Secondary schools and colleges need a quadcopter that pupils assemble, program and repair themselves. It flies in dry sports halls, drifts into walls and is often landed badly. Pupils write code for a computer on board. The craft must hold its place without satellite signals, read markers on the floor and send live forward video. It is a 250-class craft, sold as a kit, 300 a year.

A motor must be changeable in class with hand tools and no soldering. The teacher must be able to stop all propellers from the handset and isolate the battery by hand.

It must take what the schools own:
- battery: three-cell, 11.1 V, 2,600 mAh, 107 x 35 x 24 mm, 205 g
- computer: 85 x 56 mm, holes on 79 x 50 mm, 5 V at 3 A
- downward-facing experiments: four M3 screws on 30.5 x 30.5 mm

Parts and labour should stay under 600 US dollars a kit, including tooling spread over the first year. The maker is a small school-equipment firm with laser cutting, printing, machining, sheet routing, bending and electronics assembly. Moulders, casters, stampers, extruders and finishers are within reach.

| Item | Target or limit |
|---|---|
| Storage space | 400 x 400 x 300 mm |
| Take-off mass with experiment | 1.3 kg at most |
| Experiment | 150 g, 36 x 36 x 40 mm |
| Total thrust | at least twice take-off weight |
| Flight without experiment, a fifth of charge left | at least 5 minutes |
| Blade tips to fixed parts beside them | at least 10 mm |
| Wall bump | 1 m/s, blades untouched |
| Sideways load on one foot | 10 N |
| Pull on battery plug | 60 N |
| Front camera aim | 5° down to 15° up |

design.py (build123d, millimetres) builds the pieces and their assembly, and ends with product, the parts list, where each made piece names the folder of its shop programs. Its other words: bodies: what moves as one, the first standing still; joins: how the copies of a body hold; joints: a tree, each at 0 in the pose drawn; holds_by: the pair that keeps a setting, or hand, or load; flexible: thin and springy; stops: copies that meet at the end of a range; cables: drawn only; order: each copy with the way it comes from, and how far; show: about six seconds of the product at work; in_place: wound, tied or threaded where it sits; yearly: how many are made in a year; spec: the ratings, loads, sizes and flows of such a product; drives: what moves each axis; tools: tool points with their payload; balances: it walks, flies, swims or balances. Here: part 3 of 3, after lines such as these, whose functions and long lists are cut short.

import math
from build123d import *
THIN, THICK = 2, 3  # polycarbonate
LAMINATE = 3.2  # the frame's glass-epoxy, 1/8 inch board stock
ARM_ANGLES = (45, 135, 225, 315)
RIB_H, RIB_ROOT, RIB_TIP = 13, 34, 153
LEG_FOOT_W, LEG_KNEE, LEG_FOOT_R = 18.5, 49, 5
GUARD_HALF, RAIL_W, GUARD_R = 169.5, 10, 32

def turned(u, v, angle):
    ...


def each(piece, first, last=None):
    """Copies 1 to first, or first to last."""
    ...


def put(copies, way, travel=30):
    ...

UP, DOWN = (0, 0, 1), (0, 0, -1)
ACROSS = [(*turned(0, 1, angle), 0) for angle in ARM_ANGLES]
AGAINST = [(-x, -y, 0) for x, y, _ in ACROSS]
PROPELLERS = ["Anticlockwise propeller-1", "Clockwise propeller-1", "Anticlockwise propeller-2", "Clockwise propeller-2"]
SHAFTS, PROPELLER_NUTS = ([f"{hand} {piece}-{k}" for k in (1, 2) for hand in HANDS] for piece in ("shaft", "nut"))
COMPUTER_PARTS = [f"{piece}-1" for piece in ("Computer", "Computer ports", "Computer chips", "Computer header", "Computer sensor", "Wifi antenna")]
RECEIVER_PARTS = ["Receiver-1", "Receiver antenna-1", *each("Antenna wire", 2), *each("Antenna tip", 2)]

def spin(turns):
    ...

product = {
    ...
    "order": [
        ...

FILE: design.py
        *[step for k in range(4) for step in (put([f"Leg-{k + 1}"], AGAINST[k]), put(each("Leg screw", 2 * k + 1, 2 * k + 2), AGAINST[k]), put(each("Leg nut", 2 * k + 1, 2 * k + 2), ACROSS[k]))],

        put(each("Deck post", 4), UP),
        put(each("Deck screw", 4), DOWN),
        put(["Camera bracket-1"], UP),
        put(each("Bracket screw", 2), UP),
        put(each("Bracket nut", 2), DOWN),
        {"group": "camera", "steps": [{"put": ["Camera hood-1"]}, put(["Camera-1"], (1, 0, 0))]},
        put(["@camera"], UP),
        *[put([f"Camera {piece}-{k}"], (0, side, 0)) for k, side in ((1, 1), (2, -1)) for piece in ("washer", "screw")],

        put(each("Battery post", 4), DOWN),
        put(each("Hanger screw", 4), UP),
        put(["Plug holder-1"], DOWN),
        put(each("Holder screw", 2), UP),
        put(each("Holder nut", 2), DOWN),
        # all soldering is done on the bench: the speed controller comes with its leads, sockets, capacitor and power plug on
        {"group": "stack", "steps": [{"put": ["Power board-1"]}, put(each("Stack screw", 4), DOWN), put(each("Stack spacer", 5, 8), UP), put(["Speed controller-1", "Capacitor-1"], UP),
                                     put(each("Stack spacer", 4), UP), {"put": ["Capacitor tie-1"], "in_place": "tied"}]},
        put(["@stack"], DOWN, 60),
        put(each("Stack nut", 4), UP),
        put(["Power plug-1"], DOWN),
        put(each("Plug screw", 2), (1, 0, 0)),
        *[step for k, way in enumerate(ACROSS, 1) for step in (
            {"group": f"plugs {k}", "steps": [{"put": [f"Motor socket-{k}"]}, put([f"Motor plug-{k}"], (*turned(1, 0, ARM_ANGLES[k - 1]), 0))]}, put([f"@plugs {k}"], way, 12),
            {"put": each("Lead tie", 2 * k - 1, 2 * k), "in_place": "tied"})],
        {"group": "controller", "steps": [{"put": ["Flight controller-1"]}, put(each("Damper", 4), UP)]},
        put(["@controller"], UP),
        put(each("Controller nut", 4), UP),

        {"group": "battery bay", "steps": [{"put": ["Battery plate-1"]}, put(["Grip pad-1"], DOWN), put(each("Sensor post", 4), DOWN), put(each("Plate screw", 4), UP),
                                           {"put": each("Battery strap", 2), "in_place": "threaded"}]},
        put(["@battery bay"], DOWN, 60),
        put(each("Plate screw", 5, 8), DOWN),
        {"group": "sensors", "steps": [{"put": ["Sensor plate-1"]}, put(["Marker camera-1", "Flow sensor-1"], DOWN), put(each("Sensor screw", 6), UP)]},
        put(["@sensors"], DOWN, 60),
        put(each("Plate screw", 9, 12), DOWN),

        {"group": "lower deck", "steps": [{"put": ["Deck-1"]}, put(each("Tower foot", 4), UP), put(each("Tower nut", 4), DOWN)]},
        put(["@lower deck"], UP),
        put(each("Deck screw", 5, 8), UP),
        {"put": ["Harness tie-1"], "in_place": "tied"},
        put(COMPUTER_PARTS, UP),
        put(["Computer plug-1"], (1, 0, 0)),
        put(["Camera plug-1"], (0, 1, 0)),
        put(each("Tower post", 4), UP),
        {"group": "top deck", "steps": [{"put": ["Deck-2"]}, put(["Transmitter case-1", "Transmitter board-1", "Antenna socket-1"], UP), put(each("Transmitter screw", 4), DOWN)]},
        put(["@top deck"], UP),
        put(each("Tower screw", 4), UP),
        put(["Mast antenna-1"], (1, 0, 0)),
        put(["Antenna pad-1"], UP),
        put(RECEIVER_PARTS, UP),

        put(each("Lower corner", 4), DOWN),
        put(each("Arm screw", 9, 12), UP),
        put(each("Arm nut", 9, 12), DOWN),
        put(each("Guard bar", 4), UP),
        put(each("Guard bar", 5, 8), DOWN),
        put(each("Lower bar screw", 8), UP),
        put(each("Bar nut", 8), DOWN),
        put(each("Guard post", 8), UP),
        put(each("Post screw", 8), DOWN),
        put(each("Upper corner", 4), UP),
        put(each("Post screw", 9, 16), UP),
        put(each("Guard bar", 9, 12), UP),
        put(each("Upper bar screw", 8), UP),
        *[{"put": each("Bar nut", 9 + 2 * k, 10 + 2 * k), "path": [[0, 0, -10], [*turned(0, 30, 90 * k), 0]]} for k in range(4)],

        put(["Battery-1"], (1, 0, 0), 110),  # from the tail, where its leads are, through the open straps
        put(PROPELLERS, UP),
        put(PROPELLER_NUTS, UP),
        put(["Battery plug-1"], (1, 0, 0)),  # last, with every propeller nut tight and the pupils behind the net
    ],
    "show": [{"move": {"camera tilt": 20}, "seconds": 0.8}, {"move": spin(1), "seconds": 1.2}, {"move": spin(9), "seconds": 3.2, "steady": True}, {"move": spin(10), "seconds": 1.2}],
    "spec": {
        "grams": 1010,
        "size": [2 * GUARD_HALF + RAIL_W, 2 * GUARD_HALF + RAIL_W, 256],
        "volts": 11.1,
        "loads": [{"on": "Power plug-1", "newtons": 60, "way": [1, 0, 0]},  # the pack's plug, pulled
                  {"on": "Leg-1", "newtons": 10, "way": list(ACROSS[0]), "at": [*turned(RIB_TIP - LEG_FOOT_W / 2, -(LAMINATE + THICK) / 2, ARM_ANGLES[0]), LEG_FOOT_R]},  # a drifting landing
                  *[{"on": base, "newtons": 7, "way": [0, 0, 1]} for base in each("Motor base", 4)]],  # full thrust
    },
}
